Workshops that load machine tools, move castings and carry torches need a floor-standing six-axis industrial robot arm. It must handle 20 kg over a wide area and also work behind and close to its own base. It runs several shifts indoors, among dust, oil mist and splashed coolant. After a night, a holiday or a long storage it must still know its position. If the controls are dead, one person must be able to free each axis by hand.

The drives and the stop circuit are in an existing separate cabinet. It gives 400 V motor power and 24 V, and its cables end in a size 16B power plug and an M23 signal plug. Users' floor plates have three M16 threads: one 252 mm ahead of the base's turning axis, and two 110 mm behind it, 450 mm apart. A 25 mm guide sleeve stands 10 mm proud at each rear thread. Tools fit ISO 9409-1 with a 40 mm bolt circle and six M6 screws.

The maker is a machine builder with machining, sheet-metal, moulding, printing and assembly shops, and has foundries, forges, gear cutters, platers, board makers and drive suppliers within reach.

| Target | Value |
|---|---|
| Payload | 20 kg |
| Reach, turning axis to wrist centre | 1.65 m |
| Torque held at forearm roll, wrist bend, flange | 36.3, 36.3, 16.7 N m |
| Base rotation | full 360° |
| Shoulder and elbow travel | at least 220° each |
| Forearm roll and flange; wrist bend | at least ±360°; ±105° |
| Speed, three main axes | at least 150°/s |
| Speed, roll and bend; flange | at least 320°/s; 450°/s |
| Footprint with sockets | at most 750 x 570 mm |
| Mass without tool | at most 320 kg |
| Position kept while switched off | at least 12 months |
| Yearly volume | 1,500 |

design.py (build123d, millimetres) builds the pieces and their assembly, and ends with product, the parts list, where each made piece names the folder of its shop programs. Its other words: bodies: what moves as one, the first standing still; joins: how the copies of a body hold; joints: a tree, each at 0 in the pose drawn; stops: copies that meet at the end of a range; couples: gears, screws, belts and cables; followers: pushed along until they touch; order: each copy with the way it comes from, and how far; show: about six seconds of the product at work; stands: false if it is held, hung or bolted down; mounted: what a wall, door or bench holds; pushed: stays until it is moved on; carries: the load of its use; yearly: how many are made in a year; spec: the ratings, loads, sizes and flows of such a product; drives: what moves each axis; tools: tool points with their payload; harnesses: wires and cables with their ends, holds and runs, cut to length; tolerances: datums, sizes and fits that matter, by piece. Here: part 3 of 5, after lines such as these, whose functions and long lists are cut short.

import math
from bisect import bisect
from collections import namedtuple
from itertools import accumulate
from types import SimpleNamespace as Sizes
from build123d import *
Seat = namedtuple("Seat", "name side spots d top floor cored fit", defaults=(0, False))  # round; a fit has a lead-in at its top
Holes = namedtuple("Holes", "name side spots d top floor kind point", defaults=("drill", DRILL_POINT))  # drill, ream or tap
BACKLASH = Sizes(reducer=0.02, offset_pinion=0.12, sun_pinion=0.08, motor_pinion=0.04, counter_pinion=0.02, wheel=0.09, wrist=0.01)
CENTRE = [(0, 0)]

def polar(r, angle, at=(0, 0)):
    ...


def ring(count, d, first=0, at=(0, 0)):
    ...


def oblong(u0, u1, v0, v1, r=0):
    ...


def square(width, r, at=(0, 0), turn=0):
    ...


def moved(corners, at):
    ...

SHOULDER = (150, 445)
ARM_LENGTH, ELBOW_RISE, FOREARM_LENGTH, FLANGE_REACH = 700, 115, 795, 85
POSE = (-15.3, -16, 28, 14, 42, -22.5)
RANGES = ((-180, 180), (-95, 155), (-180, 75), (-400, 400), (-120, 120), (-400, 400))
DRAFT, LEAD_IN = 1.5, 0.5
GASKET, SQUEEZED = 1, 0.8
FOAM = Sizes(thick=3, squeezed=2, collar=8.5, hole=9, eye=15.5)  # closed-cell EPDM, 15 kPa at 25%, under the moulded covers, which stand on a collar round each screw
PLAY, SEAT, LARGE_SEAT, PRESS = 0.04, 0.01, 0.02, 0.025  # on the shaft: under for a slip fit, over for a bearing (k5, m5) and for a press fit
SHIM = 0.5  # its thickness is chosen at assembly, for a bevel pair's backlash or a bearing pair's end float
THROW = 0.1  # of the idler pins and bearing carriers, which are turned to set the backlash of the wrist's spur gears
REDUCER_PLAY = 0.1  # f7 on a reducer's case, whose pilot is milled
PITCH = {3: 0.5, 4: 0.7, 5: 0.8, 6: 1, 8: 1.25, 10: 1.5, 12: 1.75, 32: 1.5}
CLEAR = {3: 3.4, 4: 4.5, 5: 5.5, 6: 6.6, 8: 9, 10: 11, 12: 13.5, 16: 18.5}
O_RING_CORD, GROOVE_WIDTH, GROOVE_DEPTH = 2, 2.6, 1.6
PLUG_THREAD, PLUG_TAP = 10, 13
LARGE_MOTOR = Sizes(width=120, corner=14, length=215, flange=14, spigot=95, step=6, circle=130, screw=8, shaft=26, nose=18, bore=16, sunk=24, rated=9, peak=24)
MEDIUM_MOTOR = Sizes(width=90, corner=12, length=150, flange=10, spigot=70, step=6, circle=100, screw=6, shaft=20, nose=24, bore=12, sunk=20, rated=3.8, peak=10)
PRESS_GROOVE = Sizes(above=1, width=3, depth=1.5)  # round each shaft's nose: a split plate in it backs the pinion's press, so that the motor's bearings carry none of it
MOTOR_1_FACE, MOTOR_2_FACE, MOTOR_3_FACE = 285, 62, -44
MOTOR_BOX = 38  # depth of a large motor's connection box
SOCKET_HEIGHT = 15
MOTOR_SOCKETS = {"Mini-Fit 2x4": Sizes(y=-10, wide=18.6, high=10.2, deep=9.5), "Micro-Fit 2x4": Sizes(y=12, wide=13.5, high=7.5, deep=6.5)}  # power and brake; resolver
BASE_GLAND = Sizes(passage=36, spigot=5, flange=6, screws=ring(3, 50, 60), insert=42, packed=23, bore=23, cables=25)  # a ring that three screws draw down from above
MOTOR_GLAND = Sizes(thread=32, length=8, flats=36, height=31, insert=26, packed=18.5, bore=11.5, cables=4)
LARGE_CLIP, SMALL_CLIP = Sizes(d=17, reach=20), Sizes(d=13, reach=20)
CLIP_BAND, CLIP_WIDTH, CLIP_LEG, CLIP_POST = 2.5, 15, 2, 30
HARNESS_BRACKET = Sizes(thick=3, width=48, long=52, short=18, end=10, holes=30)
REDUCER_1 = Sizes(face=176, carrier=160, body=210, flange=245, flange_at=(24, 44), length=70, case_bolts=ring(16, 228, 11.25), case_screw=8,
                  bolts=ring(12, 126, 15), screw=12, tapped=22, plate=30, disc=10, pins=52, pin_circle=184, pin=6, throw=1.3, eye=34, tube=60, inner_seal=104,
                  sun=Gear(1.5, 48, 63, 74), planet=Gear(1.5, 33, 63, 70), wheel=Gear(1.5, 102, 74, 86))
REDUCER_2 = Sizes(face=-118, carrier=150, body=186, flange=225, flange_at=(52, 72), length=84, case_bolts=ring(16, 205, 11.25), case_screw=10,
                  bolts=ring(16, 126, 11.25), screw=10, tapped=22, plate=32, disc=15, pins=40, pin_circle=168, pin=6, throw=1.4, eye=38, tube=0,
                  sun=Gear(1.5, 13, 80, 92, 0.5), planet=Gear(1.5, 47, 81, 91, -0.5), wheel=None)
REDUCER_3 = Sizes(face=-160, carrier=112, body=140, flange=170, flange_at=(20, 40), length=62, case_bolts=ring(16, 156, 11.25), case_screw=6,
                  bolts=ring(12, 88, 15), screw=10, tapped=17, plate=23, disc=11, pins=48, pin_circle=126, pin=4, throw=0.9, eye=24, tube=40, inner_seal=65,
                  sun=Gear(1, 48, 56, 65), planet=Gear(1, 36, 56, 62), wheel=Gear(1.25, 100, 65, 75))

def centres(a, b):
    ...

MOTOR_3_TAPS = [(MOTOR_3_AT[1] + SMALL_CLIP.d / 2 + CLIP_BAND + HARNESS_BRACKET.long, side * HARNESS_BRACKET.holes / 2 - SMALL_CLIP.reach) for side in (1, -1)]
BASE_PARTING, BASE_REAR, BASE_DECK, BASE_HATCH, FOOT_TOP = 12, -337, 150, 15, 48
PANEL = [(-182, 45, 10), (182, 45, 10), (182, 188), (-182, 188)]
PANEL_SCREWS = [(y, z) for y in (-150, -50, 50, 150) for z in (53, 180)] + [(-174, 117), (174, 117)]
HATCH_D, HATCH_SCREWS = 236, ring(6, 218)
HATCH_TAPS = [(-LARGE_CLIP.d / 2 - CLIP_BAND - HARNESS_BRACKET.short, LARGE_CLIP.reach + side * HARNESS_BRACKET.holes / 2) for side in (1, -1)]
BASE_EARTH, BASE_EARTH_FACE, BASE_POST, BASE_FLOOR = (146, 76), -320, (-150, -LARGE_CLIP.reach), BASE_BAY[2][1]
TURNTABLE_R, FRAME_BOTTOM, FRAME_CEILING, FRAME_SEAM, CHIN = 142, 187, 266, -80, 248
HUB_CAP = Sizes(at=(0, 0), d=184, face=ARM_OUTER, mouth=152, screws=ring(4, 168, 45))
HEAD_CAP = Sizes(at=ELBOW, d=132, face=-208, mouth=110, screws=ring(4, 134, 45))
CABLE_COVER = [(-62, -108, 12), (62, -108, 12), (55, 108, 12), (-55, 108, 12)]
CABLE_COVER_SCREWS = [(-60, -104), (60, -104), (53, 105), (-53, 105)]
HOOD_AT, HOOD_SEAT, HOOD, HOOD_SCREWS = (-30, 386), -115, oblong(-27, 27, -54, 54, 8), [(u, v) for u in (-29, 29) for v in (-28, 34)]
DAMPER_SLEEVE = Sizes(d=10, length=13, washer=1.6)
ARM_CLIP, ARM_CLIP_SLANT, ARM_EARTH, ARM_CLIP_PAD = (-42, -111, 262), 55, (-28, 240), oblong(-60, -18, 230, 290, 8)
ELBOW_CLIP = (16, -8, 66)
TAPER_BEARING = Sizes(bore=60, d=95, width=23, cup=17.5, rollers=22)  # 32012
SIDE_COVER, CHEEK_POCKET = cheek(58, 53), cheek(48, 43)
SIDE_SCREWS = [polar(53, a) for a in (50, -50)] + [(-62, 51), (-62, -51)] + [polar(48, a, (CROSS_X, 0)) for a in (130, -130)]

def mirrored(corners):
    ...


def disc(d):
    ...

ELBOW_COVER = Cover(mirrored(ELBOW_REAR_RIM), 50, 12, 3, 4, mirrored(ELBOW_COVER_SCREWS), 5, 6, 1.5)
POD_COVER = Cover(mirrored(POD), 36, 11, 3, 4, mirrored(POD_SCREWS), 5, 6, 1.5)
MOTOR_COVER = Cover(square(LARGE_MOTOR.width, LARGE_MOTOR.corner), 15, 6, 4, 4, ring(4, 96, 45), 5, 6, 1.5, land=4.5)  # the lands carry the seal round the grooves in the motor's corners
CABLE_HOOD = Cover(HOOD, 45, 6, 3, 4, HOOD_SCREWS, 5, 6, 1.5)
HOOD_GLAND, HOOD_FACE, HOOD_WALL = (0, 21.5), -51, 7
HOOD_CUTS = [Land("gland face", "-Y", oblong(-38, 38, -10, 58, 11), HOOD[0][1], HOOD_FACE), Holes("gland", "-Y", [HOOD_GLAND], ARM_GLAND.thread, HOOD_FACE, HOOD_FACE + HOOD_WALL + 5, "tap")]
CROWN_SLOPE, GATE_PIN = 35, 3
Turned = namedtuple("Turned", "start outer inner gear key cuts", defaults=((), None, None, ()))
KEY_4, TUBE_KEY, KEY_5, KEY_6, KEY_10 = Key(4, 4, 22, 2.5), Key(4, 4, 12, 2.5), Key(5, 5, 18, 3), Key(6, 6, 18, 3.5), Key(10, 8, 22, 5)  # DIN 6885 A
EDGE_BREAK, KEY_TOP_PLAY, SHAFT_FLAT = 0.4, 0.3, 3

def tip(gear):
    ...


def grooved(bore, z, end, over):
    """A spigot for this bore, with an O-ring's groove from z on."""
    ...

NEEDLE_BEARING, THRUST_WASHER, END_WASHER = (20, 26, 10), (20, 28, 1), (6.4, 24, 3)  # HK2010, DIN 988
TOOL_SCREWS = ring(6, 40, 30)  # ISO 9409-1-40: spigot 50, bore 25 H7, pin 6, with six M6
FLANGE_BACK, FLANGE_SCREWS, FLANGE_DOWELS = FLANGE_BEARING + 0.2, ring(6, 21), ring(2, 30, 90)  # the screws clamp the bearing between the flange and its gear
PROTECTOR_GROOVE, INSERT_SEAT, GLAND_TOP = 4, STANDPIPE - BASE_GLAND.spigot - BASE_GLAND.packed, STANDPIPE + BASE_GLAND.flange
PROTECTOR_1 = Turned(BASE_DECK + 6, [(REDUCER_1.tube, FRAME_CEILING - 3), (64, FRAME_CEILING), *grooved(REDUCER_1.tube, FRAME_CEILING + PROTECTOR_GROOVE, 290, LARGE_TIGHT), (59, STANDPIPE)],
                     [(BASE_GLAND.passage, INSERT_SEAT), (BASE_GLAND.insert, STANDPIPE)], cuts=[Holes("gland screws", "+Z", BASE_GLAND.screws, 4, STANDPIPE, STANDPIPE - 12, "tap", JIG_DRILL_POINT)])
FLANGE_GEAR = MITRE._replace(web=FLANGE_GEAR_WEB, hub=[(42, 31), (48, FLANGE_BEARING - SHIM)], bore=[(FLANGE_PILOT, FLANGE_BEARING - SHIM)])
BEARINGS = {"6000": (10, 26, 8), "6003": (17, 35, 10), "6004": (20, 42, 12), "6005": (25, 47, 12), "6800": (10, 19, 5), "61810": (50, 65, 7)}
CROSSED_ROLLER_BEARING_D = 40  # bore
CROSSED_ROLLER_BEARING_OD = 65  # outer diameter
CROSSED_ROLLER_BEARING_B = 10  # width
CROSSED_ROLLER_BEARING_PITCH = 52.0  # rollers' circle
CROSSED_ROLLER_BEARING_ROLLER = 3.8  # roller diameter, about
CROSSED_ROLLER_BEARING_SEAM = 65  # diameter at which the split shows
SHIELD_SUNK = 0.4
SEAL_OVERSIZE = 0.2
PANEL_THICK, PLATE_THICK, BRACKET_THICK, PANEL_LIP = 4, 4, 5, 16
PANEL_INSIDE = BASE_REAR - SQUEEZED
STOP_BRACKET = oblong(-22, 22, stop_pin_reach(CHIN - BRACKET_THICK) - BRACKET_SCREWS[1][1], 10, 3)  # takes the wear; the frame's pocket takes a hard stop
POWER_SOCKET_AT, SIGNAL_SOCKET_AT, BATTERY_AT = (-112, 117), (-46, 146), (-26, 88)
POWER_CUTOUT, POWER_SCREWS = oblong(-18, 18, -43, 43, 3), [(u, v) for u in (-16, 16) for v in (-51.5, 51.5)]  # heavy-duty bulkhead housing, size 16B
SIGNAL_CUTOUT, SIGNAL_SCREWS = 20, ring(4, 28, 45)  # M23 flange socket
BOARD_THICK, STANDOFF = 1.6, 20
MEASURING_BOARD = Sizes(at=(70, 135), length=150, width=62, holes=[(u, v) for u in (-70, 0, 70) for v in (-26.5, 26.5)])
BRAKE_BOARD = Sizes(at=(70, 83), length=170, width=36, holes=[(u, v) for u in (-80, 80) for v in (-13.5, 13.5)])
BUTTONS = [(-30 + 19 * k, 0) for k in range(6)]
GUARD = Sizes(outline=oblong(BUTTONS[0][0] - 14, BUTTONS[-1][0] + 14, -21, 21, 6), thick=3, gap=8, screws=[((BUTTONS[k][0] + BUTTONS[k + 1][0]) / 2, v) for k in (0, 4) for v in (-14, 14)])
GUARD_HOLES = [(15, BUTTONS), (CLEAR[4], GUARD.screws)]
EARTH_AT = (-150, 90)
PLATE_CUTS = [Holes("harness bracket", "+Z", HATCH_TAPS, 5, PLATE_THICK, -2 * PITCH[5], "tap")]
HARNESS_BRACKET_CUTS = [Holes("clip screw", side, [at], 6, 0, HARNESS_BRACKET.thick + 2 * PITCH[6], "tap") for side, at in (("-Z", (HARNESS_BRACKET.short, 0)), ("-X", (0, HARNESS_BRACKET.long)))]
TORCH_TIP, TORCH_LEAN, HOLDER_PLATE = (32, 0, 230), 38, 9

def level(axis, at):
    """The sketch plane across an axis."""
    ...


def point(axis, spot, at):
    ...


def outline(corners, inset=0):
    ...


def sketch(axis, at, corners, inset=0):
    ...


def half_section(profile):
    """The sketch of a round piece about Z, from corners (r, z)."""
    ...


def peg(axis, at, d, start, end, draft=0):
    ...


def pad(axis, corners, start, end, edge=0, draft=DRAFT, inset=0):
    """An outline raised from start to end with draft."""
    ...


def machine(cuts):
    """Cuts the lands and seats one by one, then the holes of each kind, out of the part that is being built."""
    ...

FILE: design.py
# ======== Covers, gaskets, dampers and sheet pieces

def scallops(c, grow, start):
    """A slot from each screw out through the cover's rim."""
    r, rim, slots = c.screw + 0.5 + grow, outline(c.outline), []
    for u, v in c.screws:
        near = min((rim @ (k / 360) for k in range(360)), key=lambda p: (p - Vector(u, v)).length)
        way = Vector(u, v) if abs(abs(u) - abs(v)) < 0.01 else (near - Vector(u, v)) * (1 if Face(rim).is_inside((u, v, 0)) else -1)
        slots.append(Pos(u, v) * Rot(0, 0, math.degrees(math.atan2(way.Y, way.X))) * pad("Z", oblong(-r, 45, -r, r, r - 0.5), start, c.height + 1, draft=-3))
    return slots


def crown_foot(cover, z):
    """The edges where the crown leaves the flange's face at this height."""
    flange = cover.faces().filter_by(Plane.XY).filter_by_position(Axis.Z, z - 0.01, z + 0.01).sort_by(SortBy.AREA)[-1]
    return flange.inner_wires().sort_by(SortBy.LENGTH)[-1].edges()


def cover_skin(c):
    with BuildPart() as skin:
        add(pad("Z", c.outline, -c.stock, c.height, c.edge, c.draft))
        for corners, height in c.crowns:
            add(pad("Z", corners, c.height - 1, height, 4, CROWN_SLOPE))
        if c.root:
            fillet(crown_foot(skin, c.height), c.root)
        for at in c.screws:
            if not Face(outline(c.outline)).is_inside((*at, 0)):
                add(peg("Z", at, 16, -c.stock, c.seat, 3))
        if c.seat < c.height:
            add(scallops(c, 0, c.seat), mode=Mode.SUBTRACT)
    return skin.part


def cover_room(c):
    with BuildPart() as room:
        for corners, height in c.crowns:
            add(pad("Z", corners, -c.stock, height - c.wall, 2, CROWN_SLOPE, c.wall - c.height / 2))
        if not c.crowns:
            add(pad("Z", c.outline, -c.stock, c.height - c.wall, c.edge - c.wall, c.draft, c.wall))
            add(scallops(c, c.wall - 0.5 + c.land, -c.stock - 1), mode=Mode.SUBTRACT)
    return room.part


def cover_holes(c):
    return Holes("screws", "-Z", c.screws, CLEAR[c.screw], 0, c.seat + 1)


def make_cover(c):
    with BuildPart() as cover:
        add(cover_skin(c))
        add(cover_room(c), mode=Mode.SUBTRACT)
        if c.root:
            fillet(crown_foot(cover, 0), c.root + c.wall)
        if c.stock:
            split(bisect_by=Plane.XY)
            machine([cover_holes(c)])
        else:  # a moulded cover's collars and gate pin
            add([peg("Z", at, FOAM.collar, 0, -FOAM.squeezed, DRAFT) for at in c.screws])
            roof = max([c.height, *(height for _, height in c.crowns)]) - c.wall
            add(peg("Z", (0, 0), GATE_PIN, roof, -FOAM.squeezed, 3))
            add([peg("Z", at, CLEAR[c.screw], -FOAM.squeezed, c.seat, 1) for at in c.screws], mode=Mode.SUBTRACT)
    return cover.part


def hood_room(c=CABLE_HOOD):
    return cover_room(c) & pad("Z", oblong(-50, 50, HOOD_FACE + HOOD_WALL - 1, 80), -c.stock - 1, c.height, draft=c.draft)


def make_cable_hood():
    with BuildPart() as hood:
        add(cover_skin(CABLE_HOOD))
        add(hood_room(), mode=Mode.SUBTRACT)
        split(bisect_by=Plane.XY)
        machine([cover_holes(CABLE_HOOD), *HOOD_CUTS])
    return hood.part


def make_gasket(corners, width, screws, screw, foam=None):
    thick, hole, eye = (foam.thick, foam.hole, foam.eye) if foam else (GASKET, CLEAR[screw], 2 * screw + 3)
    with BuildPart() as gasket:
        extrude(sketch("Z", 0, corners), thick, dir=(0, 0, 1))
        extrude(sketch("Z", 0, corners, width), thick, dir=(0, 0, 1), mode=Mode.SUBTRACT)
        with BuildSketch():
            with Locations(*screws):
                Circle(eye / 2)
        extrude(amount=thick)
        with Locations(*screws):
            Hole(hole / 2)
    return gasket.part


GASKETS = {
    "Bottom gasket": (disc(HATCH_D), 18, HATCH_SCREWS, 6),
    "Panel gasket": (oblong(-182, 182, 45, 188, 10), 17, PANEL_SCREWS, 6),
    "Motor gasket": (MOTOR_COVER.outline, 30, MOTOR_COVER.screws, 5),
    "Pod gasket": (POD_COVER.outline, 6, POD_COVER.screws, 5),
    "Elbow gasket": (ELBOW_COVER.outline, 8, ELBOW_COVER.screws, 5),
    "Wrist gasket": (SIDE_COVER, 9.5, SIDE_SCREWS, 4),
    "Hood gasket": (HOOD, 6, HOOD_SCREWS, 5),
}
FOAM_GASKETS = {
    "Head gasket": (disc(HEAD_CAP.d), 10, HEAD_CAP.screws, 5, FOAM),
    "Hub gasket": (disc(HUB_CAP.d), 15, HUB_CAP.screws, 5, FOAM),
    "Cable gasket": (CABLE_COVER, 5, CABLE_COVER_SCREWS, 5, FOAM),  # narrow, so that the cover's long sides press it
}


def make_damper(d):
    with BuildPart() as damper:
        add(pad("Z", oblong(-d.width / 2, d.width / 2, -d.length / 2, d.length / 2, 6), 0, d.height, 3, 1))
        for v in (-d.holes / 2, d.holes / 2):
            add([peg("Z", (0, v), DAMPER_SLEEVE.d, DAMPER_SLEEVE.length, 0, 0.5), peg("Z", (0, v), 13, d.height, DAMPER_SLEEVE.length, 1)], mode=Mode.SUBTRACT)
        if d.notch:
            extrude(sketch("X", -d.width, [(-1.5, d.height - d.notch, 1), (1.5, d.height - d.notch, 1), (2.5, d.height + 1), (-2.5, d.height + 1)]), 2 * d.width, mode=Mode.SUBTRACT)
    return damper.part


def make_bottom_plate():
    with BuildPart() as plate:
        with BuildSketch():
            Circle(HATCH_D / 2)
            with Locations(*HATCH_SCREWS):
                Circle(CLEAR[6] / 2, mode=Mode.SUBTRACT)
        extrude(amount=PLATE_THICK)
        machine(PLATE_CUTS)
    return plate.part


def make_harness_bracket(b=HARNESS_BRACKET):
    """The short leg lies along +X and the long one along +Z."""
    t, short, long = b.thick, b.short + b.end, b.long + b.end
    with BuildPart() as bracket:
        extrude(sketch("Y", -b.width / 2, [(0, 0, 2 * t), (short, 0), (short, t), (t, t, t), (t, long), (0, long)]), b.width, dir=(0, 1, 0))
        fillet(bracket.edges().filter_by(Axis.Z).group_by(Axis.X)[-1] + bracket.edges().filter_by(Axis.X).group_by(Axis.Z)[-1], t)
        for y in (-b.holes / 2, b.holes / 2):
            add([peg("Z", (b.short, y), CLEAR[5], 0, t), peg("X", (y, b.long), CLEAR[5], 0, t)], mode=Mode.SUBTRACT)
        machine(HARNESS_BRACKET_CUTS)
    return bracket.part


def make_button_guard():
    with BuildPart() as guard:
        extrude(sketch("Z", 0, GUARD.outline), GUARD.thick)
        for d, spots in GUARD_HOLES:
            with Locations(*spots):
                Hole(d / 2)
    return guard.part


def make_stop_bracket():
    with BuildPart() as bracket:
        extrude(sketch("Z", 0, STOP_BRACKET), BRACKET_THICK)
        Hole(CLEAR[6] / 2)
    return bracket.part


BOARD_POSTS = [at for board in (MEASURING_BOARD, BRAKE_BOARD) for at in moved(board.holes, board.at)]
PANEL_HOLES = [(CLEAR[3], BOARD_POSTS), (12.2, moved(BUTTONS, BRAKE_BOARD.at)), (SIGNAL_CUTOUT, [SIGNAL_SOCKET_AT])]
PANEL_CUTS = [Holes("screws", "+Z", PANEL_SCREWS, CLEAR[6], PANEL_THICK, -1)] + [Holes(name, "+Z", spots, d, PANEL_THICK, -2 * PITCH[d], "tap") for name, spots, d in (
    ("power socket and earth", [*moved(POWER_SCREWS, POWER_SOCKET_AT), EARTH_AT], 4), ("signal socket", moved(SIGNAL_SCREWS, SIGNAL_SOCKET_AT), 3), ("battery clip", [BATTERY_AT], 6),
    ("button guard", moved(GUARD.screws, BRAKE_BOARD.at), 4))]


def make_rear_panel():
    half, top, t = PANEL[1][0], PANEL[2][1], PANEL_THICK
    with BuildPart() as panel:
        extrude(sketch("Z", 0, PANEL), t)
        lip = [(top, 0), (top + 2 * t, 0, 2 * t), (top + 2 * t, 2 * t + PANEL_LIP), (top + t, 2 * t + PANEL_LIP), (top + t, t, t), (top, t)]  # sheds drips
        extrude(sketch("X", -half, lip), 2 * half, dir=(1, 0, 0))
        extrude(sketch("Z", 0, moved(POWER_CUTOUT, POWER_SOCKET_AT)), t, mode=Mode.SUBTRACT)
        for d, spots in PANEL_HOLES:
            with Locations(*spots):
                Hole(d / 2)
        machine(PANEL_CUTS)
    return panel.part


def make_board(board):
    with BuildPart() as bare:
        with BuildSketch():
            Rectangle(board.length, board.width)
            with Locations(*board.holes):
                Circle(1.6, mode=Mode.SUBTRACT)
            if board is BRAKE_BOARD:
                with Locations(*mirrored(BUTTONS)), GridLocations(0, 5, 1, 2):
                    Circle(0.6, mode=Mode.SUBTRACT)
        extrude(amount=BOARD_THICK)
    return bare.part


# ======== Turned pieces and spur gears

def steps(start, sizes, inside=False, before=None, after=None):
    """Corners (r, z) along a stepped shaft or bore, with every standing edge broken."""
    way, beyond = (-1, 1e3) if inside else (1, 0)
    ds = [before or beyond, *(d for d, _ in sizes), after or beyond]
    zs, corners = [start, *(z for _, z in sizes)], []
    for k, (d, _) in enumerate(sizes):
        r, c = d / 2, EDGE_BREAK
        corners += [(r - way * c, zs[k]), (r, zs[k] + c)] if d and way * (d - ds[k]) > 2 * c else [(r, zs[k])]
        corners += [(r, zs[k + 1] - c), (r - way * c, zs[k + 1])] if d and way * (d - ds[k + 2]) > 2 * c else [(r, zs[k + 1])]
    return corners


def half_tooth(module, teeth, shift, backlash, r):
    """Half the angle that an involute tooth of 20 degrees fills at radius r."""
    pressure, pitch = math.radians(20), module * teeth / 2
    here = math.acos(min(pitch * math.cos(pressure) / r, 1))
    return (module * (math.pi / 2 + 2 * shift * math.tan(pressure)) - backlash) / (2 * pitch) + math.tan(pressure) - pressure - math.tan(here) + here


def toothed(teeth, flank, z):
    """A gear's outline at height z, from three (radius, half angle) along a flank and the root radius. A tooth stands on +x."""
    *flank, root = flank
    edges = []
    for k in range(teeth):
        def at(r, angle):
            return Vector(*polar(r, 360 * k / teeth + math.degrees(angle)), z)
        foot = flank[0][1] + 0.25 * (flank[0][0] - root) / root
        up, down = [at(r, -a) for r, a in flank], [at(r, a) for r, a in flank[::-1]]
        edges += [Edge.make_line(at(root, -foot), up[0]), Edge.make_three_point_arc(*up), Edge.make_line(up[-1], down[0]), Edge.make_three_point_arc(*down),
                  Edge.make_line(down[-1], at(root, foot)), Edge.make_line(at(root, foot), at(root, 2 * math.pi / teeth - foot))]
    return Wire(edges)


def flank_radii(module, teeth, shift):
    pitch = module * teeth / 2
    low, high = max(pitch * math.cos(math.radians(20)), pitch + module * (shift - 1)), pitch + module * (shift + 1.08)
    return low, 0.58 * low + 0.42 * high, high, pitch + module * (shift - 1.25)


def cut_teeth(gear):
    *radii, root = flank_radii(gear.module, gear.teeth, gear.shift)
    teeth = toothed(gear.teeth, [*((r, half_tooth(gear.module, gear.teeth, gear.shift, gear.backlash, r)) for r in radii), root], gear.low)
    extrude(Face(Wire.make_circle(radii[-1] + 2, Plane.XY.offset(gear.low)), [teeth]), gear.high - gear.low, dir=(0, 0, 1), mode=Mode.SUBTRACT, clean=False)


def keyway_top(key, d):
    return d / 2 - key.sunk + key.height + KEY_TOP_PLAY


def cut_keyway(key, d, start, end):
    extrude(sketch("Z", start, oblong(0, keyway_top(key, d), -key.width / 2, key.width / 2)), end - start, mode=Mode.SUBTRACT, clean=False)


def make_turned(t):
    end = t.outer[-1][1]
    with BuildPart() as piece:
        revolve(half_section(steps(t.start, t.outer) + steps(t.start, t.inner or [(0, end)], inside=True)[::-1]), Axis.Z)
        machine(t.cuts)
        if t.key:
            cut_keyway(t.key, t.inner[-1][0], t.start, end)
        if t.gear:
            cut_teeth(t.gear)
    return piece.part


def make_eccentric(t, step):
    """One step of the outside stands off the axis."""
    low, (d, high) = t.outer[step - 1][1] if step else t.start, t.outer[step]
    with BuildPart() as piece:
        add(make_turned(t._replace(outer=[*t.outer[:step], (d + 3 * THROW, high), *t.outer[step + 1:]])))
        add(Pos(0, THROW, low) * make_sleeve(d, d + 4, high - low), mode=Mode.SUBTRACT)
    return piece.part


# ======== Bought units

def make_bevel(b, key=None, flat=0, holes=()):
    """Straight bevel gear; its teeth are those of the spur gear on its back cone."""
    cone, distance = math.atan2(b.teeth, b.mate), b.module * math.hypot(b.teeth, b.mate) / 2
    teeth, toe = b.teeth / math.cos(cone), 1 - b.face / distance
    *radii, root = flank_radii(b.module, teeth, 0)

    def heel(r, scale=1):
        rise = r - b.module * teeth / 2
        return scale * (distance * math.sin(cone) + rise * math.cos(cone)), scale * (distance * math.cos(cone) - rise * math.sin(cone))

    def across(z):
        flank = [(z * heel(r)[0] / heel(r)[1], half_tooth(b.module, teeth, 0, BACKLASH.wrist, r) / math.cos(cone)) for r in radii]
        return toothed(b.teeth, [*flank, z * heel(root)[0] / heel(root)[1]], z)

    top, under = b.module * (teeth / 2 + 1), root - 0.4
    with BuildPart() as gear:
        revolve(half_section([heel(under, toe), heel(top, toe), heel(top), heel(under)]), Axis.Z)
        add(Solid.make_loft([across(heel(top, toe)[1] - 1), across(heel(under)[1] + 1)], True), mode=Mode.INTERSECT, clean=False)
        back = heel(under)[1]
        revolve(half_section([(heel(under, toe)[0] - 1, b.web), heel(under, toe), heel(under), *steps(back, b.hub, before=1e3), *steps(b.web, b.bore, inside=True)[::-1]]), Axis.Z, clean=False)
        d, end = b.bore[-1]
        if key:
            cut_keyway(key, d, b.bore[-2][1] if len(b.bore) > 1 else b.web, end)
        if flat:
            extrude(sketch("Z", b.web + 0.5, oblong(flat, d / 2 + 0.5, -3, 3)), end - b.web - 2)
        machine(holes)
    return gear.part


def make_flange_gear(b=FLANGE_GEAR):
    end = b.hub[-1][1]
    return make_bevel(b, holes=[Holes("screws", "+Z", FLANGE_SCREWS, CLEAR[5], end, b.web - 1), Holes("dowels", "+Z", FLANGE_DOWELS, 5 + 2 * SEAT, end, end - 8)])


def groove_d(spigot):
    return spigot + 5


def cut_o_ring_groove(d, way):
    revolve(half_section(oblong((d - GROOVE_WIDTH) / 2, (d + GROOVE_WIDTH) / 2, 0, way * GROOVE_DEPTH)), Axis.Z, mode=Mode.SUBTRACT)


def motor_socket(m, y=0):
    """The middle of a socket's mouth, and the way that the plug comes out: in a large motor's connection box, on the back of the others."""
    return (20, y, 21 - m.length) if m is LARGE_MOTOR else (m.width / 2 - 30, y, -m.length - SOCKET_HEIGHT / 2), (-1, 0, 0)


def make_motor(m):
    half, large = m.width / 2, m is LARGE_MOTOR
    with BuildPart() as motor:
        extrude(sketch("Z", 0, square(m.width, m.corner)), -m.length)
        for angle in (45, 135, 225, 315):
            extrude(sketch("Z", -m.flange, oblong(m.circle / 2 - m.screw - 1, m.width, -m.screw - 1, m.screw + 1, m.screw)).rotate(Axis.Z, angle), -m.length, mode=Mode.SUBTRACT)
        revolve(half_section([(0, 0), *steps(0, [(m.spigot - PLAY, m.step)], before=1e3), (0, m.step)]), Axis.Z)
        revolve(half_section([(r and r + (0.04 if r == m.shaft / 2 else 0.5), z) for r, z in rotor_profile(m, 0.05)]), Axis.Z, mode=Mode.SUBTRACT)
        cut_o_ring_groove(groove_d(m.spigot), -1)
        machine([Holes("screws", "+Z", ring(4, m.circle, 45), CLEAR[m.screw], 0, -m.flange - 1)])
        if large:  # the connection box
            extrude(sketch("Z", -m.length, oblong(-30, 30, -26, 26, 6)), MOTOR_BOX, mode=Mode.SUBTRACT)
            add(peg("X", (0, motor_socket(m)[0][2]), MOTOR_GLAND.thread, -half - 1, -29), mode=Mode.SUBTRACT)
            machine([Holes("cover screws", "-Z", MOTOR_COVER.screws, 5, -m.length, 12 - m.length, "tap")])
        if m is MEDIUM_MOTOR:
            machine([Holes("harness bracket", "-Z", MOTOR_3_TAPS, 5, -m.length, 8 - m.length, "tap")])
        for socket in MOTOR_SOCKETS.values():
            mouth, out = motor_socket(m, socket.y)
            with BuildSketch(Plane(mouth, (0, 1, 0), out)):
                Rectangle(socket.wide + 3, SOCKET_HEIGHT)
            extrude(amount=-14)
            with BuildSketch(Plane(mouth, (0, 1, 0), out)):
                Rectangle(socket.wide, socket.high)
            extrude(amount=-socket.deep, mode=Mode.SUBTRACT)
    return motor.part


def rotor_profile(m, play=0):
    """Shaft, magnet pack, brake disc and resolver rotor."""
    r, corners = m.shaft / 2, []
    for share, start, end in ((0.12, 0.79, 0.74), (0.32, 0.68, 0.65), (0.24, 0.55, 0.16)):
        low, high = round(-start * m.length) - play, round(-end * m.length) + play
        corners += [(r, low), (round(share * m.width) + 2, low), (round(share * m.width) + 2, high), (r, high)]
    tail = round(-0.82 * m.length) - play
    return [(0, tail), (r, tail), *corners, (r, m.nose), (0, m.nose)]


def make_rotor(m):
    with BuildPart() as rotor:
        revolve(half_section(rotor_profile(m)), Axis.Z)
        groove = m.step + PRESS_GROOVE.above
        revolve(half_section(oblong(m.shaft / 2 - PRESS_GROOVE.depth, m.shaft, groove, groove + PRESS_GROOVE.width, 0.5)), Axis.Z, mode=Mode.SUBTRACT)
        machine([Seat("pinion seat", "+Z", CENTRE, m.bore, m.nose, m.nose - m.sunk, fit=True)])
    return rotor.part


def disc_levels(u):
    return u.plate + 0.5, u.plate + u.disc + 1, u.plate + 2 * u.disc + 1.5


def main_bearings(u, r, ball):
    """The two rows of the reducer's main bearing, each drawn as one ridge at radius r."""
    return [[(r, z - ball), (r + ball, z), (r, z + ball)] for z in (u.plate - 8, disc_levels(u)[2] + 4.5)]


def pilot_groove(u):
    return u.flange_at[1] + 3

def make_reducer_case(u):
    r, (low, high), top = u.carrier / 2 + 0.05, u.flange_at, disc_levels(u)[2]
    first, second = main_bearings(u, r, 3)
    with BuildPart() as case:
        outside = steps(4, [(u.body, low), (u.flange, high), *grooved(u.body, pilot_groove(u), u.length, -REDUCER_PLAY)])
        inside = [(r, 4), *first, (r, u.plate), (u.pin_circle / 2, u.plate), (u.pin_circle / 2, top), (r, top), *second, (r, u.planet.low - 1),
                  (centres(u.sun, u.planet) + tip(u.planet) / 2 + 1, u.planet.low - 1), (centres(u.sun, u.planet) + tip(u.planet) / 2 + 1, u.length)]
        revolve(half_section(outside + inside[::-1]), Axis.Z)
        with BuildSketch(Plane.XY.offset(u.plate)):
            with PolarLocations(u.pin_circle / 2, u.pins):
                Circle(u.pin / 2)
        extrude(amount=top - u.plate)
        add([peg("Z", at, CLEAR[u.case_screw], low, high) for at in u.case_bolts], mode=Mode.SUBTRACT)
    return case.part


def make_reducer_carrier(u):
    r, bore, top, end = u.carrier / 2, tip(u.sun) / 2 + 1 if not u.tube else u.tube / 2 + 2.55, disc_levels(u)[2], u.planet.low - 1
    first, second = main_bearings(u, r, 3)
    collar = [(bore, 12.05), (bore + 2, 12.05), (bore + 2, 7.95), (bore, 7.95)] if u.tube else [(bore, 12), (0, 12)]
    with BuildPart() as carrier:
        revolve(half_section([(collar[-1][0], 0), (r - LEAD_IN, 0), (r - PLAY / 2, LEAD_IN), (r - PLAY / 2, 4), (r, 4), *first, (r, u.plate), (bore, u.plate), *collar]), Axis.Z)
        with BuildSketch(Plane.XY.offset(u.plate)):
            with PolarLocations(centres(u.sun, u.planet), 3, 60):
                Circle(u.eye / 2 - u.throw - 0.5)
        extrude(amount=top - u.plate)
        revolve(half_section([(bore, top), (r, top), *second, (r, end), (bore, end)]), Axis.Z)
        add([peg("Z", at, u.eye / 2 + 0.08, u.plate - 4.05, end) for at in ring(3, 2 * centres(u.sun, u.planet))], mode=Mode.SUBTRACT)
        add([peg("Z", at, u.screw, 0, u.tapped) for at in u.bolts], mode=Mode.SUBTRACT)
        cut_o_ring_groove(u.carrier - 7, 1)
        if u.tube:  # keeps the oil in the bore from the screws
            cut_o_ring_groove(u.inner_seal, 1)
    return carrier.part


def make_reducer_crank(u):
    with BuildPart() as crank:
        add([peg("Z", (0, 0), u.eye / 2, u.plate - 4, u.planet.low), peg("Z", (0, 0), tip(u.planet), u.planet.low, u.planet.high)])
        add([peg("Z", (way * u.throw, 0), u.eye - 0.1, z - 0.45 * (way > 0), z + u.disc + 0.45 * (way < 0)) for way, z in zip((1, -1), disc_levels(u))])
        cut_teeth(u.planet)
    return crank.part


def make_reducer_disc(u):
    def lobe(t):
        pin = Vector(*polar(u.pin_circle / 2, t)) - Vector(*polar(u.throw, u.pins * t))
        outward = Vector(*polar(u.pin_circle / 2, t)) - Vector(*polar(u.throw * u.pins, u.pins * t))
        return pin - outward.normalized() * (u.pin / 2 + 0.12)

    shares = (-0.07, 0.07, 0.24, 0.76, 0.93)
    pitch = 360 / (u.pins - 1)
    arcs = [Edge.make_three_point_arc(*(lobe(pitch * (k + f)) for f in (a, (a + b) / 2, b))) for k in range(u.pins - 1) for a, b in zip(shares, shares[1:])]
    with BuildPart() as wheel:
        extrude(Face(Wire(arcs)), u.disc, dir=(0, 0, 1))
        eyes = [peg("Z", at, u.eye, 0, u.disc) for at in ring(6, 2 * centres(u.sun, u.planet))]
        add([*eyes, peg("Z", (0, 0), max(u.tube, 22) + 2 * u.throw + 7, 0, u.disc)], mode=Mode.SUBTRACT, clean=False)
    return wheel.part


def make_centre_gear(u):
    bore, r = u.tube / 2 + 0.5, u.tube / 2 + 2.5
    with BuildPart() as gear:
        revolve(half_section([(bore, 4), (r, 4), (r, 8), (r + 2, 8), (r + 2, 12), (r, 12), (r, u.sun.low), (tip(u.sun) / 2, u.sun.low), (tip(u.sun) / 2, u.wheel.low),
                              (tip(u.wheel) / 2, u.wheel.low), (tip(u.wheel) / 2, u.wheel.high), (bore, u.wheel.high)]), Axis.Z)
        cut_teeth(u.sun)
        cut_teeth(u.wheel)
    return gear.part


def make_bearing_ring(size, outer):
    """The outer ring is drawn in one with its shields and its row of balls, which runs in the inner ring's raceway."""
    bore, d, width = BEARINGS[size]
    land, mid = bore / 2 + 0.16 * (d - bore), width / 2
    rim, floor, half = land + 0.3 * outer, land - 0.02 * (d - bore) + 0.03 * outer, 0.2 * width - 0.03 * outer
    row = [(rim, mid + half), (floor, mid + half / 2), (floor, mid - half / 2), (rim, mid - half)]
    with BuildPart() as race:
        revolve(half_section([(rim, width), *row, (rim, 0), *steps(0, [(d if outer else bore, width)], inside=not outer)]), Axis.Z)
        for face in (0, width) if outer else ():
            revolve(half_section(oblong(land, (d + bore) / 2 - land + 0.05 * (d - bore), face - SHIELD_SUNK, face + SHIELD_SUNK)), Axis.Z, mode=Mode.SUBTRACT)
    return race.part


def make_crossed_roller_bearing_outer_ring():
    p, h, c = CROSSED_ROLLER_BEARING_PITCH / 2, CROSSED_ROLLER_BEARING_ROLLER * 0.707, CROSSED_ROLLER_BEARING_B / 2
    with BuildPart() as ring:
        with BuildSketch(Plane.XZ):
            with BuildLine():  # the V is the rollers' track
                Polyline((p + 0.25, 0), (CROSSED_ROLLER_BEARING_OD / 2, 0), (CROSSED_ROLLER_BEARING_OD / 2, CROSSED_ROLLER_BEARING_B), (p + 0.25, CROSSED_ROLLER_BEARING_B), (p + 0.25, c + h), (p + 0.25 + h, c), (p + 0.25, c - h), close=True)
            make_face()
        revolve(axis=Axis.Z)
        chamfer(ring.edges().filter_by(GeomType.CIRCLE).group_by(SortBy.RADIUS)[-1], CROSSED_ROLLER_BEARING_B * 0.05)
        with BuildSketch(Plane.XZ):  # the seam, if this is the split ring
            with Locations((CROSSED_ROLLER_BEARING_SEAM / 2, c)):
                Rectangle(0.8, CROSSED_ROLLER_BEARING_B * 0.04)
        revolve(axis=Axis.Z, mode=Mode.SUBTRACT)
    return ring.part


def make_crossed_roller_bearing_inner_ring():
    p, h, c = CROSSED_ROLLER_BEARING_PITCH / 2, CROSSED_ROLLER_BEARING_ROLLER * 0.707, CROSSED_ROLLER_BEARING_B / 2
    with BuildPart() as ring:
        with BuildSketch(Plane.XZ):
            with BuildLine():  # the row of crossed rollers is drawn as one ridge on this ring
                Polyline((CROSSED_ROLLER_BEARING_D / 2, 0), (p - 0.25, 0), (p - 0.25, c - h), (p, c - h), (p + h, c), (p, c + h), (p - 0.25, c + h), (p - 0.25, CROSSED_ROLLER_BEARING_B), (CROSSED_ROLLER_BEARING_D / 2, CROSSED_ROLLER_BEARING_B), close=True)
            make_face()
        revolve(axis=Axis.Z)
        chamfer(ring.edges().filter_by(GeomType.CIRCLE).group_by(SortBy.RADIUS)[0], CROSSED_ROLLER_BEARING_B * 0.05)
        with BuildSketch(Plane.XZ):  # the seam, if this is the split ring
            with Locations((CROSSED_ROLLER_BEARING_SEAM / 2, c)):
                Rectangle(0.8, CROSSED_ROLLER_BEARING_B * 0.04)
        revolve(axis=Axis.Z, mode=Mode.SUBTRACT)
    return ring.part


def make_needle_bearing(bore, d, width):
    """The needles are drawn as one band between the cup's lips, with the bearing's own play."""
    with BuildPart() as cup:
        inside = steps(0, [(bore + 1, 1.5), (bore + PLAY, width - 1.5), (bore + 1, width)], inside=True)
        revolve(half_section(steps(0, [(d, width)]) + inside[::-1]), Axis.Z)
    return cup.part


def make_taper_cup(b=TAPER_BEARING):
    with BuildPart() as cup:
        revolve(half_section([(45.3, b.cup), (40.3, 0), *steps(0, [(b.d, b.cup)])]), Axis.Z)
    return cup.part


def make_taper_cone(b=TAPER_BEARING):
    """The rollers are drawn as one band."""
    with BuildPart() as cone:
        revolve(half_section([(38.5, b.width), (38.5, 19), (45.25, b.cup), (40.85, 2.1), (34.5, 3.5), (34.5, 0), *steps(0, [(b.bore, b.width)], inside=True)]), Axis.Z)
    return cone.part


def make_seal(bore, d, width):
    shape = [(0.93, 0), (1, 0.1), (1, 0.9), (0.93, 1), (0.72, 1), (0.72, 0.28), (0.38, 0.28), (0.42, 0.9), (0.25, 0.95), (0, 0.72), (0.2, 0.28), (0.22, 0)]
    with BuildPart() as seal:
        revolve(half_section([(bore / 2 + a * (d + SEAL_OVERSIZE - bore) / 2, b * width) for a, b in shape]), Axis.Z)
    return seal.part


def make_v_ring():
    """As it sits, stretched onto the reducer; its lip presses on the arm."""
    r = REDUCER_2.body / 2
    with BuildPart() as seal:
        revolve(half_section([(r, 2), (r + 7, -0.8), (r + 7.8, 0.8), (r + 2.5, 2.8), (r + 5, 3), (r + 4, 6.5), (r, 6.5)]), Axis.Z)
    return seal.part


def make_o_ring(d):
    with BuildPart() as seal:
        Torus(d / 2, O_RING_CORD / 2)
    return seal.part


def make_sleeve(bore, d, length):
    with BuildPart() as sleeve:
        revolve(half_section(oblong(bore / 2, d / 2, 0, length)), Axis.Z)
    return sleeve.part


def make_shim(bore, d):
    return make_sleeve(bore + 0.1, d - 0.1, SHIM)


def make_wave_washer(w):
    """Three waves, as they sit; free, they are twice as high."""
    rise = (w.fitted - w.thick) / 2
    rims = [Edge.make_spline([(*polar(d / 2, a), rise + rise * math.cos(math.radians(3 * a))) for a in range(0, 360, 10)], periodic=True) for d in (w.bore, w.d)]
    with BuildPart() as washer:
        extrude(Face.make_surface_from_curves(*rims), w.thick, dir=(0, 0, 1))
    return washer.part


def make_dowel(d, length):
    return make_turned(Turned(0, [(d, length)]))


def make_pull_dowel(d, length):
    return make_turned(Turned(0, [(d, length)], cuts=[Holes("puller", "+Z", CENTRE, 6, length, length - 10, "tap")]))


def make_key(key):
    with BuildPart() as piece:
        with BuildSketch():
            SlotOverall(key.length, key.width, rotation=90)
        extrude(amount=key.height)
    return piece.part


def hexagon(flats):
    return ring(6, flats / math.cos(math.radians(30)))


def make_screw(name):
    """ISO 4762 cap screw or ISO 7380 button head screw."""
    standard, size, *_ = name.split()
    d, length = map(int, size[1:].split("x"))
    cap = standard == "ISO4762"
    head, high, socket = ({3: 5.5, 4: 7, 5: 8.5, 6: 10, 8: 13, 10: 16, 12: 18}[d], d, {3: 2.5, 4: 3, 5: 4, 6: 5, 8: 6, 10: 8, 12: 10}[d]) if cap else \
                         ({3: 5.7, 4: 7.6, 5: 9.5, 6: 10.5}[d], 0.55 * d, {3: 2, 4: 2.5, 5: 3, 6: 4}[d])
    crown = [(head / 2, 0.9 * high), (head / 2 - 0.1 * high, high)] if cap else [(head / 2, 0.15 * high), (0.33 * head, high, 0.25 * d)]
    with BuildPart() as screw:
        revolve(half_section([(0, -length), (0.4 * d, -length), (d / 2, 0.1 * d - length), (d / 2, 0), (head / 2, 0), *crown, (0, high)]), Axis.Z)
        extrude(sketch("Z", high, hexagon(socket)), -0.55 * high, mode=Mode.SUBTRACT)
    return screw.part


def make_set_screw(d, length):
    """ISO 4026."""
    with BuildPart() as screw:
        revolve(half_section([(0, -length), (0.35 * d, -length), (d / 2, 0.15 * d - length), (d / 2, 0), (0, 0)]), Axis.Z)
        extrude(sketch("Z", 0, hexagon(d / 2)), -0.4 * d, mode=Mode.SUBTRACT)
    return screw.part


def make_plug(head=15, high=3):
    with BuildPart() as plug:
        revolve(half_section([(0, -PLUG_THREAD), *steps(-PLUG_THREAD, [(10, 0), (head, high)]), (0, high)]), Axis.Z)
        extrude(sketch("Z", high, hexagon(5)), -5, mode=Mode.SUBTRACT)
    return plug.part


def make_hex(flats, bore, length):
    with BuildPart() as piece:
        extrude(sketch("Z", 0, hexagon(flats)), length)
        Hole(bore / 2)
    return piece.part


def make_lock_nut():
    with BuildPart() as nut:
        revolve(half_section([(27.5, 0), (33.5, 0), (37.5, 2.5), (37.5, 11), (27.5, 11)]), Axis.Z)
        with PolarLocations(37.5, 4):
            Box(6, 7, 30, mode=Mode.SUBTRACT)
    return nut.part


def make_circlip():
    with BuildPart() as clip:
        with BuildSketch():
            Circle(14.9)
            Circle(11.95, mode=Mode.SUBTRACT)
            with Locations((13.5, 0)):
                Rectangle(5, 2, mode=Mode.SUBTRACT)
        extrude(amount=1.2)
    return clip.part


def make_clip(c):
    r = c.d / 2 + CLIP_BAND
    with BuildPart() as clip:
        extrude(sketch("Z", 0, oblong(-7.5, c.reach + 2, -CLIP_WIDTH / 2, CLIP_WIDTH / 2, 2)), CLIP_LEG)
        add(peg("Y", (c.reach, r), 2 * r - 0.2, -CLIP_WIDTH / 2, CLIP_WIDTH / 2))
        add(peg("Y", (c.reach, r), c.d, -CLIP_WIDTH, CLIP_WIDTH), mode=Mode.SUBTRACT)
        Hole(3.2)
    return clip.part


def make_gland(g):
    r, dome = g.thread / 2, 0.48 * g.flats
    with BuildPart() as gland:
        revolve(half_section([(0, -g.length), (r, -g.length), (r, 0.4 * g.height), (dome, 0.4 * g.height), (dome, g.height, 6), (0, g.height)]), Axis.Z)
        for start, share in ((0, 0.24), (0.28, 0.36)):
            extrude(sketch("Z", start * g.height, hexagon(g.flats)), share * g.height)
        Hole(g.insert / 2)
    return gland.part


def make_gland_insert(g):
    """As the gland has squeezed it."""
    return make_sleeve(g.bore, g.insert + SEAL_OVERSIZE, g.packed)


def make_mouth_bush(d):
    """Its rounded lip keeps the cables off the steel tube's edge."""
    r = (d + SEAL_OVERSIZE) / 2
    with BuildPart() as bush:
        revolve(half_section([(r, -10), (r, 0), (r + 2.5, 0), (r + 2.5, 3), (r - 1.5, 3, 3), (r - 1.5, -10)]), Axis.Z)
    return bush.part


def make_power_socket():
    with BuildPart() as socket:
        extrude(sketch("Z", 0, oblong(-21.5, 21.5, -56.5, 56.5, 4)), 4)
        extrude(sketch("Z", 4, oblong(-21, 21, -46.5, 46.5, 5)), 25)
        extrude(sketch("Z", 29, oblong(-17.5, 17.5, -43, 43, 3)), -18, mode=Mode.SUBTRACT)
        extrude(sketch("Z", 0, POWER_CUTOUT, 0.5), -18)
        with BuildSketch(Plane.XY.offset(11)):
            with GridLocations(7, 8, 4, 8):
                Circle(1.2)
        extrude(amount=12)
        extrude(sketch("Y", -30, [(21, 14), (27, 14, 3), (27, 49, 2), (23, 49), (23, 20), (21, 20)]), 60, dir=(0, 1, 0))  # locking lever
        with Locations(*POWER_SCREWS):
            Hole(CLEAR[4] / 2)
    return socket.part


def make_signal_socket():
    with BuildPart() as socket:
        extrude(sketch("Z", 0, square(26, 3)), 3)
        revolve(half_section([(0, -12), (9.8, -12), (9.8, 1), (11, 1), (11, 22), (9.5, 22), (9.5, 10), (0, 10)]), Axis.Z)
        with Locations(*SIGNAL_SCREWS):
            Hole(1.6)
    return socket.part


def make_button():
    back = -PANEL_THICK - STANDOFF
    with BuildPart() as button:
        revolve(half_section([(0, back + 2), (5, back + 2), (5, -12), (6, -12), (6, 0), (8, 0), (8, 2, 1), (4.5, 2), (4.5, 5, 2), (0, 5)]), Axis.Z)
        with BuildSketch(Plane.XY.offset(back + 2)):
            with GridLocations(0, 5, 1, 2):
                Circle(0.5)
        extrude(amount=-5)
    return button.part


def make_torch_holder():
    """Flange plate, arm and clamp block."""
    torch = Pos(TORCH_TIP) * Rot(0, TORCH_LEAN, 0)
    with BuildPart() as holder:
        revolve(half_section([(0, -5), *steps(-5, [(25 - PLAY, 0), (58, HOLDER_PLATE)]), (0, HOLDER_PLATE)]), Axis.Z)
        extrude(sketch("Y", -4.5, [(-27, 8), (16, 8), (-6, 40, 10), (-4, 62), (-22, 54, 10), (-40, 100), (-62, 72), (-32, 36, 10)]), 9, dir=(0, 1, 0))
        add(torch * pad("Z", oblong(-26, 26, -24, 24, 6), -128, -194, 3, 0))
        add(torch * peg("Z", (0, 0), 38, -120, -200), mode=Mode.SUBTRACT)
        machine([Holes("screws", "+Z", TOOL_SCREWS, CLEAR[6], HOLDER_PLATE, -1)])
    return holder.part


def make_torch_body():
    with BuildPart() as torch:
        revolve(half_section([(0, -232), (19, -232, 3), (19, -128), (12, -128), (12, -112), (0, -112)]), Axis.Z)
    return torch.part


def make_torch_nozzle():
    with BuildPart() as nozzle:
        revolve(half_section([(0, -112), (12, -112), (12, -128), (20, -128), (19, -68, 6), (9, -60), (9, -36), (4, -26), (2.5, 0), (0, 0)]), Axis.Z)
    return nozzle.part


# ======== Where each copy stands

LINK = {"base": Pos(), "frame": Rot(0, 0, POSE[0])}
LINK["lower arm"] = LINK["frame"] * Pos(SHOULDER[0], 0, SHOULDER[1]) * Rot(0, POSE[1], 0)
LINK["elbow"] = LINK["lower arm"] * Pos(0, 0, ARM_LENGTH) * Rot(0, POSE[2], 0)
LINK["forearm"] = LINK["elbow"] * Pos(0, 0, ELBOW_RISE) * Rot(POSE[3], 0, 0)
WRIST = LINK["forearm"] * Pos(FOREARM_LENGTH, 0, 0)
LINK["tilt"] = WRIST * Rot(0, POSE[4], 0)
LINK["flange"] = LINK["tilt"] * Rot(0, 90, 0) * Rot(0, 0, POSE[5])
BASE, FRAME, ARM, UPPER, FOREARM, TILT, FLANGE = LINK.values()
OVER = Rot(0, 180, 0)
PLACES, SCREWS, JOINS, JOINTS, COUPLES = {}, {}, [], [], []


def on(side, spot, at):
    """A place whose z points toward side."""
    plane, out = level(side, at), point(side, (0, 0), 1 if side[0] == "+" else -1)
    return Location(Plane(point(side, spot, at), plane.y_dir.cross(out), out))


def up(z):
    return Pos(0, 0, z)


def xyz(where, *local):
    return [round(v, 4) for v in (where * Pos(*local)).position]


def way(where, local=(0, 0, 1)):
    return [round(v, 7) for v in (where * Pos(*local)).position - where.position]


def place(name, body_name, *wheres):
    """Notes copies of a piece, and gives the name of the last."""
    PLACES.setdefault(name, []).extend((body_name, where) for where in wheres)
    return f"{name}-{len(PLACES[name])}"


def placed(name, shape=None):
    shape = shape or make_screw(SCREWS[name])
    return [where * shape for _, where in PLACES[name]]


def screws(name, size, body_name, where, spots, side="+Z", at=0):
    SCREWS[name] = size  # every screw goes in with thread locker, which also seals it
    place(name, body_name, *(where * on(side, spot, at) for spot in spots))


def join(a, b, how="press"):
    JOINS.append([a, b, how])


def hinge(name, parent, where, moves=None, **more):
    JOINTS.append({"name": name, "type": "hinge", "on": parent, "moves": moves or name, "at": xyz(where), "axis": way(where), **more})


def bearing(size, where, housing, shaft):
    """Both rings of a bearing; housing and shaft are (body, the copy that the ring is pressed onto, or None where it slides in between shoulders)."""
    for part, (body_name, copy) in (("outer", housing), ("inner", shaft)):
        race = place(f"Bearing {size} {part} ring", body_name, where)
        if copy:
            join(race, copy)


def meshed(a, teeth_a, b, teeth_b):
    """Turns the gear at b into mesh with the gear at a; gives its place and its turns for one of a. Bevel gears stand at their apex."""
    pa, pb = Plane(a), Plane(b)
    contact = (pa.origin + pb.origin) / 2 + pa.z_dir + pb.z_dir
    sense = math.copysign(1, pa.z_dir.cross(contact - pa.origin).dot(pb.z_dir.cross(contact - pb.origin)))
    seen_a, seen_b = (math.degrees(math.atan2(p.Y, p.X)) for p in (pa.to_local_coords(contact), pb.to_local_coords(contact)))
    turn = (seen_b - (180 + sense * seen_a * teeth_a) / teeth_b) % (360 / teeth_b)
    return b * Rot(0, 0, turn), sense * teeth_a / teeth_b


def couple(follows, drive, ratio, follower, driver, **more):
    COUPLES.append({"follows": follows, "drive": drive, "ratio": ratio, "between": [follower, driver], **more})


def key(size, body_name, shaft, where, d, z):
    join(place("Tube key" if size is TUBE_KEY else f"Key {size.width}", body_name, where * on("+X", (0, z), d / 2 - size.sunk)), shaft)


def end_screw(body_name, where, web):
    place("Gear washer", body_name, where * up(web) * OVER)
    screws("Gear screw", "ISO4762 M6x12", body_name, where, CENTRE, "-Z", web - END_WASHER[2])


def fit_gland(name, g, body_name, where):
    join(place(f"{name} insert", body_name, where * up(0.3 * g.height)), place(name, body_name, where))


def cover(name, c, body_name, where, size, gasket=None):
    if gasket:
        place(gasket, body_name, where)
        where *= up(SQUEEZED if c.stock else FOAM.squeezed)
    place(name, body_name, where)
    screws(f"{name} screw", size, body_name, where, c.screws, at=c.seat)


def reducer(n, u, case, carrier, sense):
    """case and carrier: (body, place); sense: turns of the case against the carrier for one of the axis. Gives the input's place and its turns for one of the axis."""
    name = f"Reducer {n}"
    place(f"{name} case", *case)
    place(f"{name} carrier", *carrier)
    place(f"{name} O-ring", carrier[0], carrier[1] * up(GROOVE_DEPTH / 2))
    if u.tube:
        place(f"{name} inner O-ring", carrier[0], carrier[1] * up(GROOVE_DEPTH / 2))
    place(f"{name} pilot O-ring", case[0], case[1] * up(pilot_groove(u) + GROOVE_WIDTH / 2))
    turn = Rot(0, 0, u.pins * sense * POSE[n - 1])
    cranks = [carrier[1] * Pos(at) * turn for at in ring(3, 2 * centres(u.sun, u.planet))]
    for k, where in enumerate(cranks, 1):
        hinge(f"crank {n}{'abc'[k - 1]}", carrier[0], where)
        couple(JOINTS[-1]["name"], f"axis {n}", u.pins * sense, place(f"{name} crank", JOINTS[-1]["name"], where), f"{name} {'case' if sense > 0 else 'carrier'}-1", unit=True)
    for k, z in enumerate(disc_levels(u)[:2]):
        throw = Pos(*polar(u.throw, u.pins * sense * POSE[n - 1] + 180 * k), z)
        hinge(f"disc {n}{'ab'[k]}", f"crank {n}a", carrier[1] * Pos(centres(u.sun, u.planet), 0) * throw, range=sorted(-u.pins * sense * (end - POSE[n - 1]) for end in RANGES[n - 1]))
        couple(JOINTS[-1]["name"], f"crank {n}a", -1, place(f"{name} disc", JOINTS[-1]["name"], carrier[1] * throw * Rot(0, 0, 180 * k)), f"{name} crank-1", unit=True)
    return meshed(cranks[0], u.planet.teeth, carrier[1], u.sun.teeth)[0], -sense * (1 + u.pins * u.planet.teeth / u.sun.teeth)


MOTOR_PLACE, DRIVEN_BY = {}, {}


def motor(n, size, m, body_name, where, rotor, pinion_name, length):
    MOTOR_PLACE[n] = where
    DRIVEN_BY[n] = [place(f"{size} motor", body_name, where), place(f"{size} rotor", f"rotor {n}", rotor)]
    place(f"{size} motor O-ring", body_name, where * up(-GROOVE_DEPTH / 2))
    screws(f"{size} motor screw", f"ISO4762 M{m.screw}x{length}", body_name, where, ring(4, m.circle, 45), "-Z", -m.flange)
    hinge(f"rotor {n}", body_name, rotor)
    join(copy := place(pinion_name, f"rotor {n}", rotor), DRIVEN_BY[n][1])
    if m is LARGE_MOTOR:
        cover("Motor cover", MOTOR_COVER, body_name, where * on("-Z", (0, 0), -m.length), "ISO4762 M5x16", "Motor gasket")
        fit_gland("Cable gland", MOTOR_GLAND, body_name, where * on("-X", (0, motor_socket(m)[0][2]), -m.width / 2))
    return copy


AXES = [BASE, ARM * on("+Y", (0, 0), REDUCER_2.face), UPPER * on("+Y", (0, 0), REDUCER_3.face), FOREARM * on("+X", (0, 0), 0), WRIST * on("+Y", (0, 0), 0), FLANGE]
for n, (parent, child, axis, angle, ends) in enumerate(zip(LINK, list(LINK)[1:], AXES, POSE, RANGES), 1):
    hinge(f"axis {n}", parent, axis, child, range=[end - angle for end in ends])

# ---- Base
place("Base", "base", BASE)
HATCH = on("-Z", (0, 0), BASE_HATCH)
place("Bottom gasket", "base", HATCH)
place("Bottom plate", "base", HATCH * up(SQUEEZED))
screws("Bottom plate screw", "ISO7380 M6x16", "base", HATCH, HATCH_SCREWS, at=SQUEEZED + PLATE_THICK)
BRACKET_1 = Pos(LARGE_CLIP.d / 2 + CLIP_BAND, LARGE_CLIP.reach, BASE_HATCH - SQUEEZED)
BRACKET_3 = UPPER * Pos(-SMALL_CLIP.reach, MOTOR_3_FACE + MEDIUM_MOTOR.length + HARNESS_BRACKET.thick, -SMALL_CLIP.d / 2 - CLIP_BAND) * Rot(0, 0, 90) * OVER
place("Harness bracket", "base", BRACKET_1)
screws("Harness bracket screw", "ISO7380 M5x8", "base", HATCH, HATCH_TAPS, "-Z", SQUEEZED - HARNESS_BRACKET.thick)
POST = Pos(*BASE_POST, BASE_FLOOR)
place("Clip post", "base", POST)
screws("Clip post screw", "ISO7380 M6x20", "base", BASE, [BASE_POST], "-Z", BASE_PARTING)
PANEL_PLACE = on("-X", (0, 0), PANEL_INSIDE)
OUTSIDE = PANEL_PLACE * up(PANEL_THICK)
place("Panel gasket", "base", PANEL_PLACE * up(-SQUEEZED))
place("Rear panel", "base", PANEL_PLACE)
screws("Panel screw", "ISO7380 M6x12", "base", OUTSIDE, PANEL_SCREWS)
place("Power socket", "base", OUTSIDE * Pos(POWER_SOCKET_AT))
screws("Power socket screw", "ISO4762 M4x10", "base", OUTSIDE * Pos(POWER_SOCKET_AT), POWER_SCREWS, at=4)
place("Signal socket", "base", OUTSIDE * Pos(SIGNAL_SOCKET_AT))
screws("Signal socket screw", "ISO4762 M3x8", "base", OUTSIDE * Pos(SIGNAL_SOCKET_AT), SIGNAL_SCREWS, at=3)
for body_name, where in (("base", PANEL_PLACE * on("-Z", EARTH_AT, 0)), ("base", on("-X", BASE_EARTH, BASE_EARTH_FACE)), ("lower arm", ARM * on("+Y", ARM_EARTH, ARM_CLIP[1]))):
    place("Earth washer", body_name, where)
    screws("Earth screw", "ISO7380 M4x6", body_name, where, CENTRE, at=0.8)
place("Standoff", "base", *(PANEL_PLACE * on("-Z", at, 0) for at in BOARD_POSTS))
screws("Standoff screw", "ISO7380 M3x8", "base", OUTSIDE, BOARD_POSTS)
screws("Board screw", "ISO7380 M3x8", "base", PANEL_PLACE, BOARD_POSTS, "-Z", -STANDOFF - BOARD_THICK)
place("Measuring board", "base", PANEL_PLACE * on("-Z", MEASURING_BOARD.at, -STANDOFF))
place("Brake board", "base", PANEL_PLACE * on("-Z", BRAKE_BOARD.at, -STANDOFF))
for at in moved(BUTTONS, BRAKE_BOARD.at):
    join(place("Brake button", "base", OUTSIDE * Pos(at)), "Brake board-1", "solder")
    place("Button nut", "base", PANEL_PLACE * on("-Z", at, 0))
GUARD_PLACE = OUTSIDE * Pos(BRAKE_BOARD.at)
place("Guard spacer", "base", *(GUARD_PLACE * Pos(at) for at in GUARD.screws))
place("Button guard", "base", GUARD_PLACE * up(GUARD.gap))
screws("Guard screw", "ISO7380 M4x16", "base", GUARD_PLACE, GUARD.screws, at=GUARD.gap + GUARD.thick)
place("Clip post", "base", PANEL_PLACE * on("-Z", BATTERY_AT, 0))
screws("Clip post screw", "ISO7380 M6x20", "base", OUTSIDE, [BATTERY_AT])
BATTERY_CLIP = PANEL_PLACE * on("-Z", BATTERY_AT, -CLIP_POST)
BATTERY = BATTERY_CLIP * on("+Y", (LARGE_CLIP.reach, LARGE_CLIP.d / 2 + CLIP_BAND), -20)
CLIPS = {"base": ("Large clip", "base", POST * up(CLIP_POST) * Rot(0, 0, 90)),
         "battery": ("Large clip", "base", BATTERY_CLIP),
         "arm": ("Large clip", "lower arm", ARM * on("+Y", ARM_CLIP[::2], ARM_CLIP[1]) * Rot(0, 0, ARM_CLIP_SLANT)),
         "elbow": ("Small clip", "elbow", UPPER * on("-X", (ELBOW_CLIP[1] - SMALL_CLIP.reach, ELBOW_CLIP[2]), ELBOW_CLIP[0]) * Rot(0, 0, 180)),
         "axis 1": ("Large clip", "base", BRACKET_1 * on("-X", (0, HARNESS_BRACKET.long), 0)),
         "axis 3": ("Small clip", "elbow", BRACKET_3 * on("-Z", (HARNESS_BRACKET.short, 0), 0) * Rot(0, 0, -90))}
CLIP = {}
for name, (piece, body_name, where) in CLIPS.items():
    CLIP[name] = place(piece, body_name, where)
    screws("Clip screw", "ISO7380 M6x10", body_name, where, CENTRE, at=CLIP_LEG)
join(place("Battery", "base", BATTERY), CLIP["battery"], "clamp")

# ---- Axis 1 and the frame
place("Frame", "frame", FRAME)
join(place("Axis 1 seal", "base", up(REDUCER_1.face - 9)), "Base-1")
join(place("Cable protector 1", "frame", FRAME), "Frame-1")
join(place("Base gland insert", "frame", FRAME * up(INSERT_SEAT)), "Cable protector 1-1")
join(place("Large mouth bush", "frame", FRAME * on("-Z", (0, 0), PROTECTOR_1.start)), "Cable protector 1-1")
join(place("Large mouth bush", "frame", FRAME * up(GLAND_TOP)), place("Base gland", "frame", FRAME))
screws("Base gland screw", "ISO4762 M4x16", "frame", FRAME, BASE_GLAND.screws, at=GLAND_TOP)
place("Protector 1 O-ring", "frame", FRAME * up(FRAME_CEILING + PROTECTOR_GROOVE + GROOVE_WIDTH / 2))
sun, ratio = reducer(1, REDUCER_1, ("frame", FRAME * up(REDUCER_1.face)), ("base", up(REDUCER_1.face)), 1)
screws("Reducer 1 case screw", "ISO4762 M8x35", "frame", FRAME, REDUCER_1.case_bolts, "-Z", REDUCER_1.face + REDUCER_1.flange_at[0])
screws("Reducer 1 carrier screw", "ISO4762 M12x45", "base", BASE, REDUCER_1.bolts, "-Z", BASE_DECK)
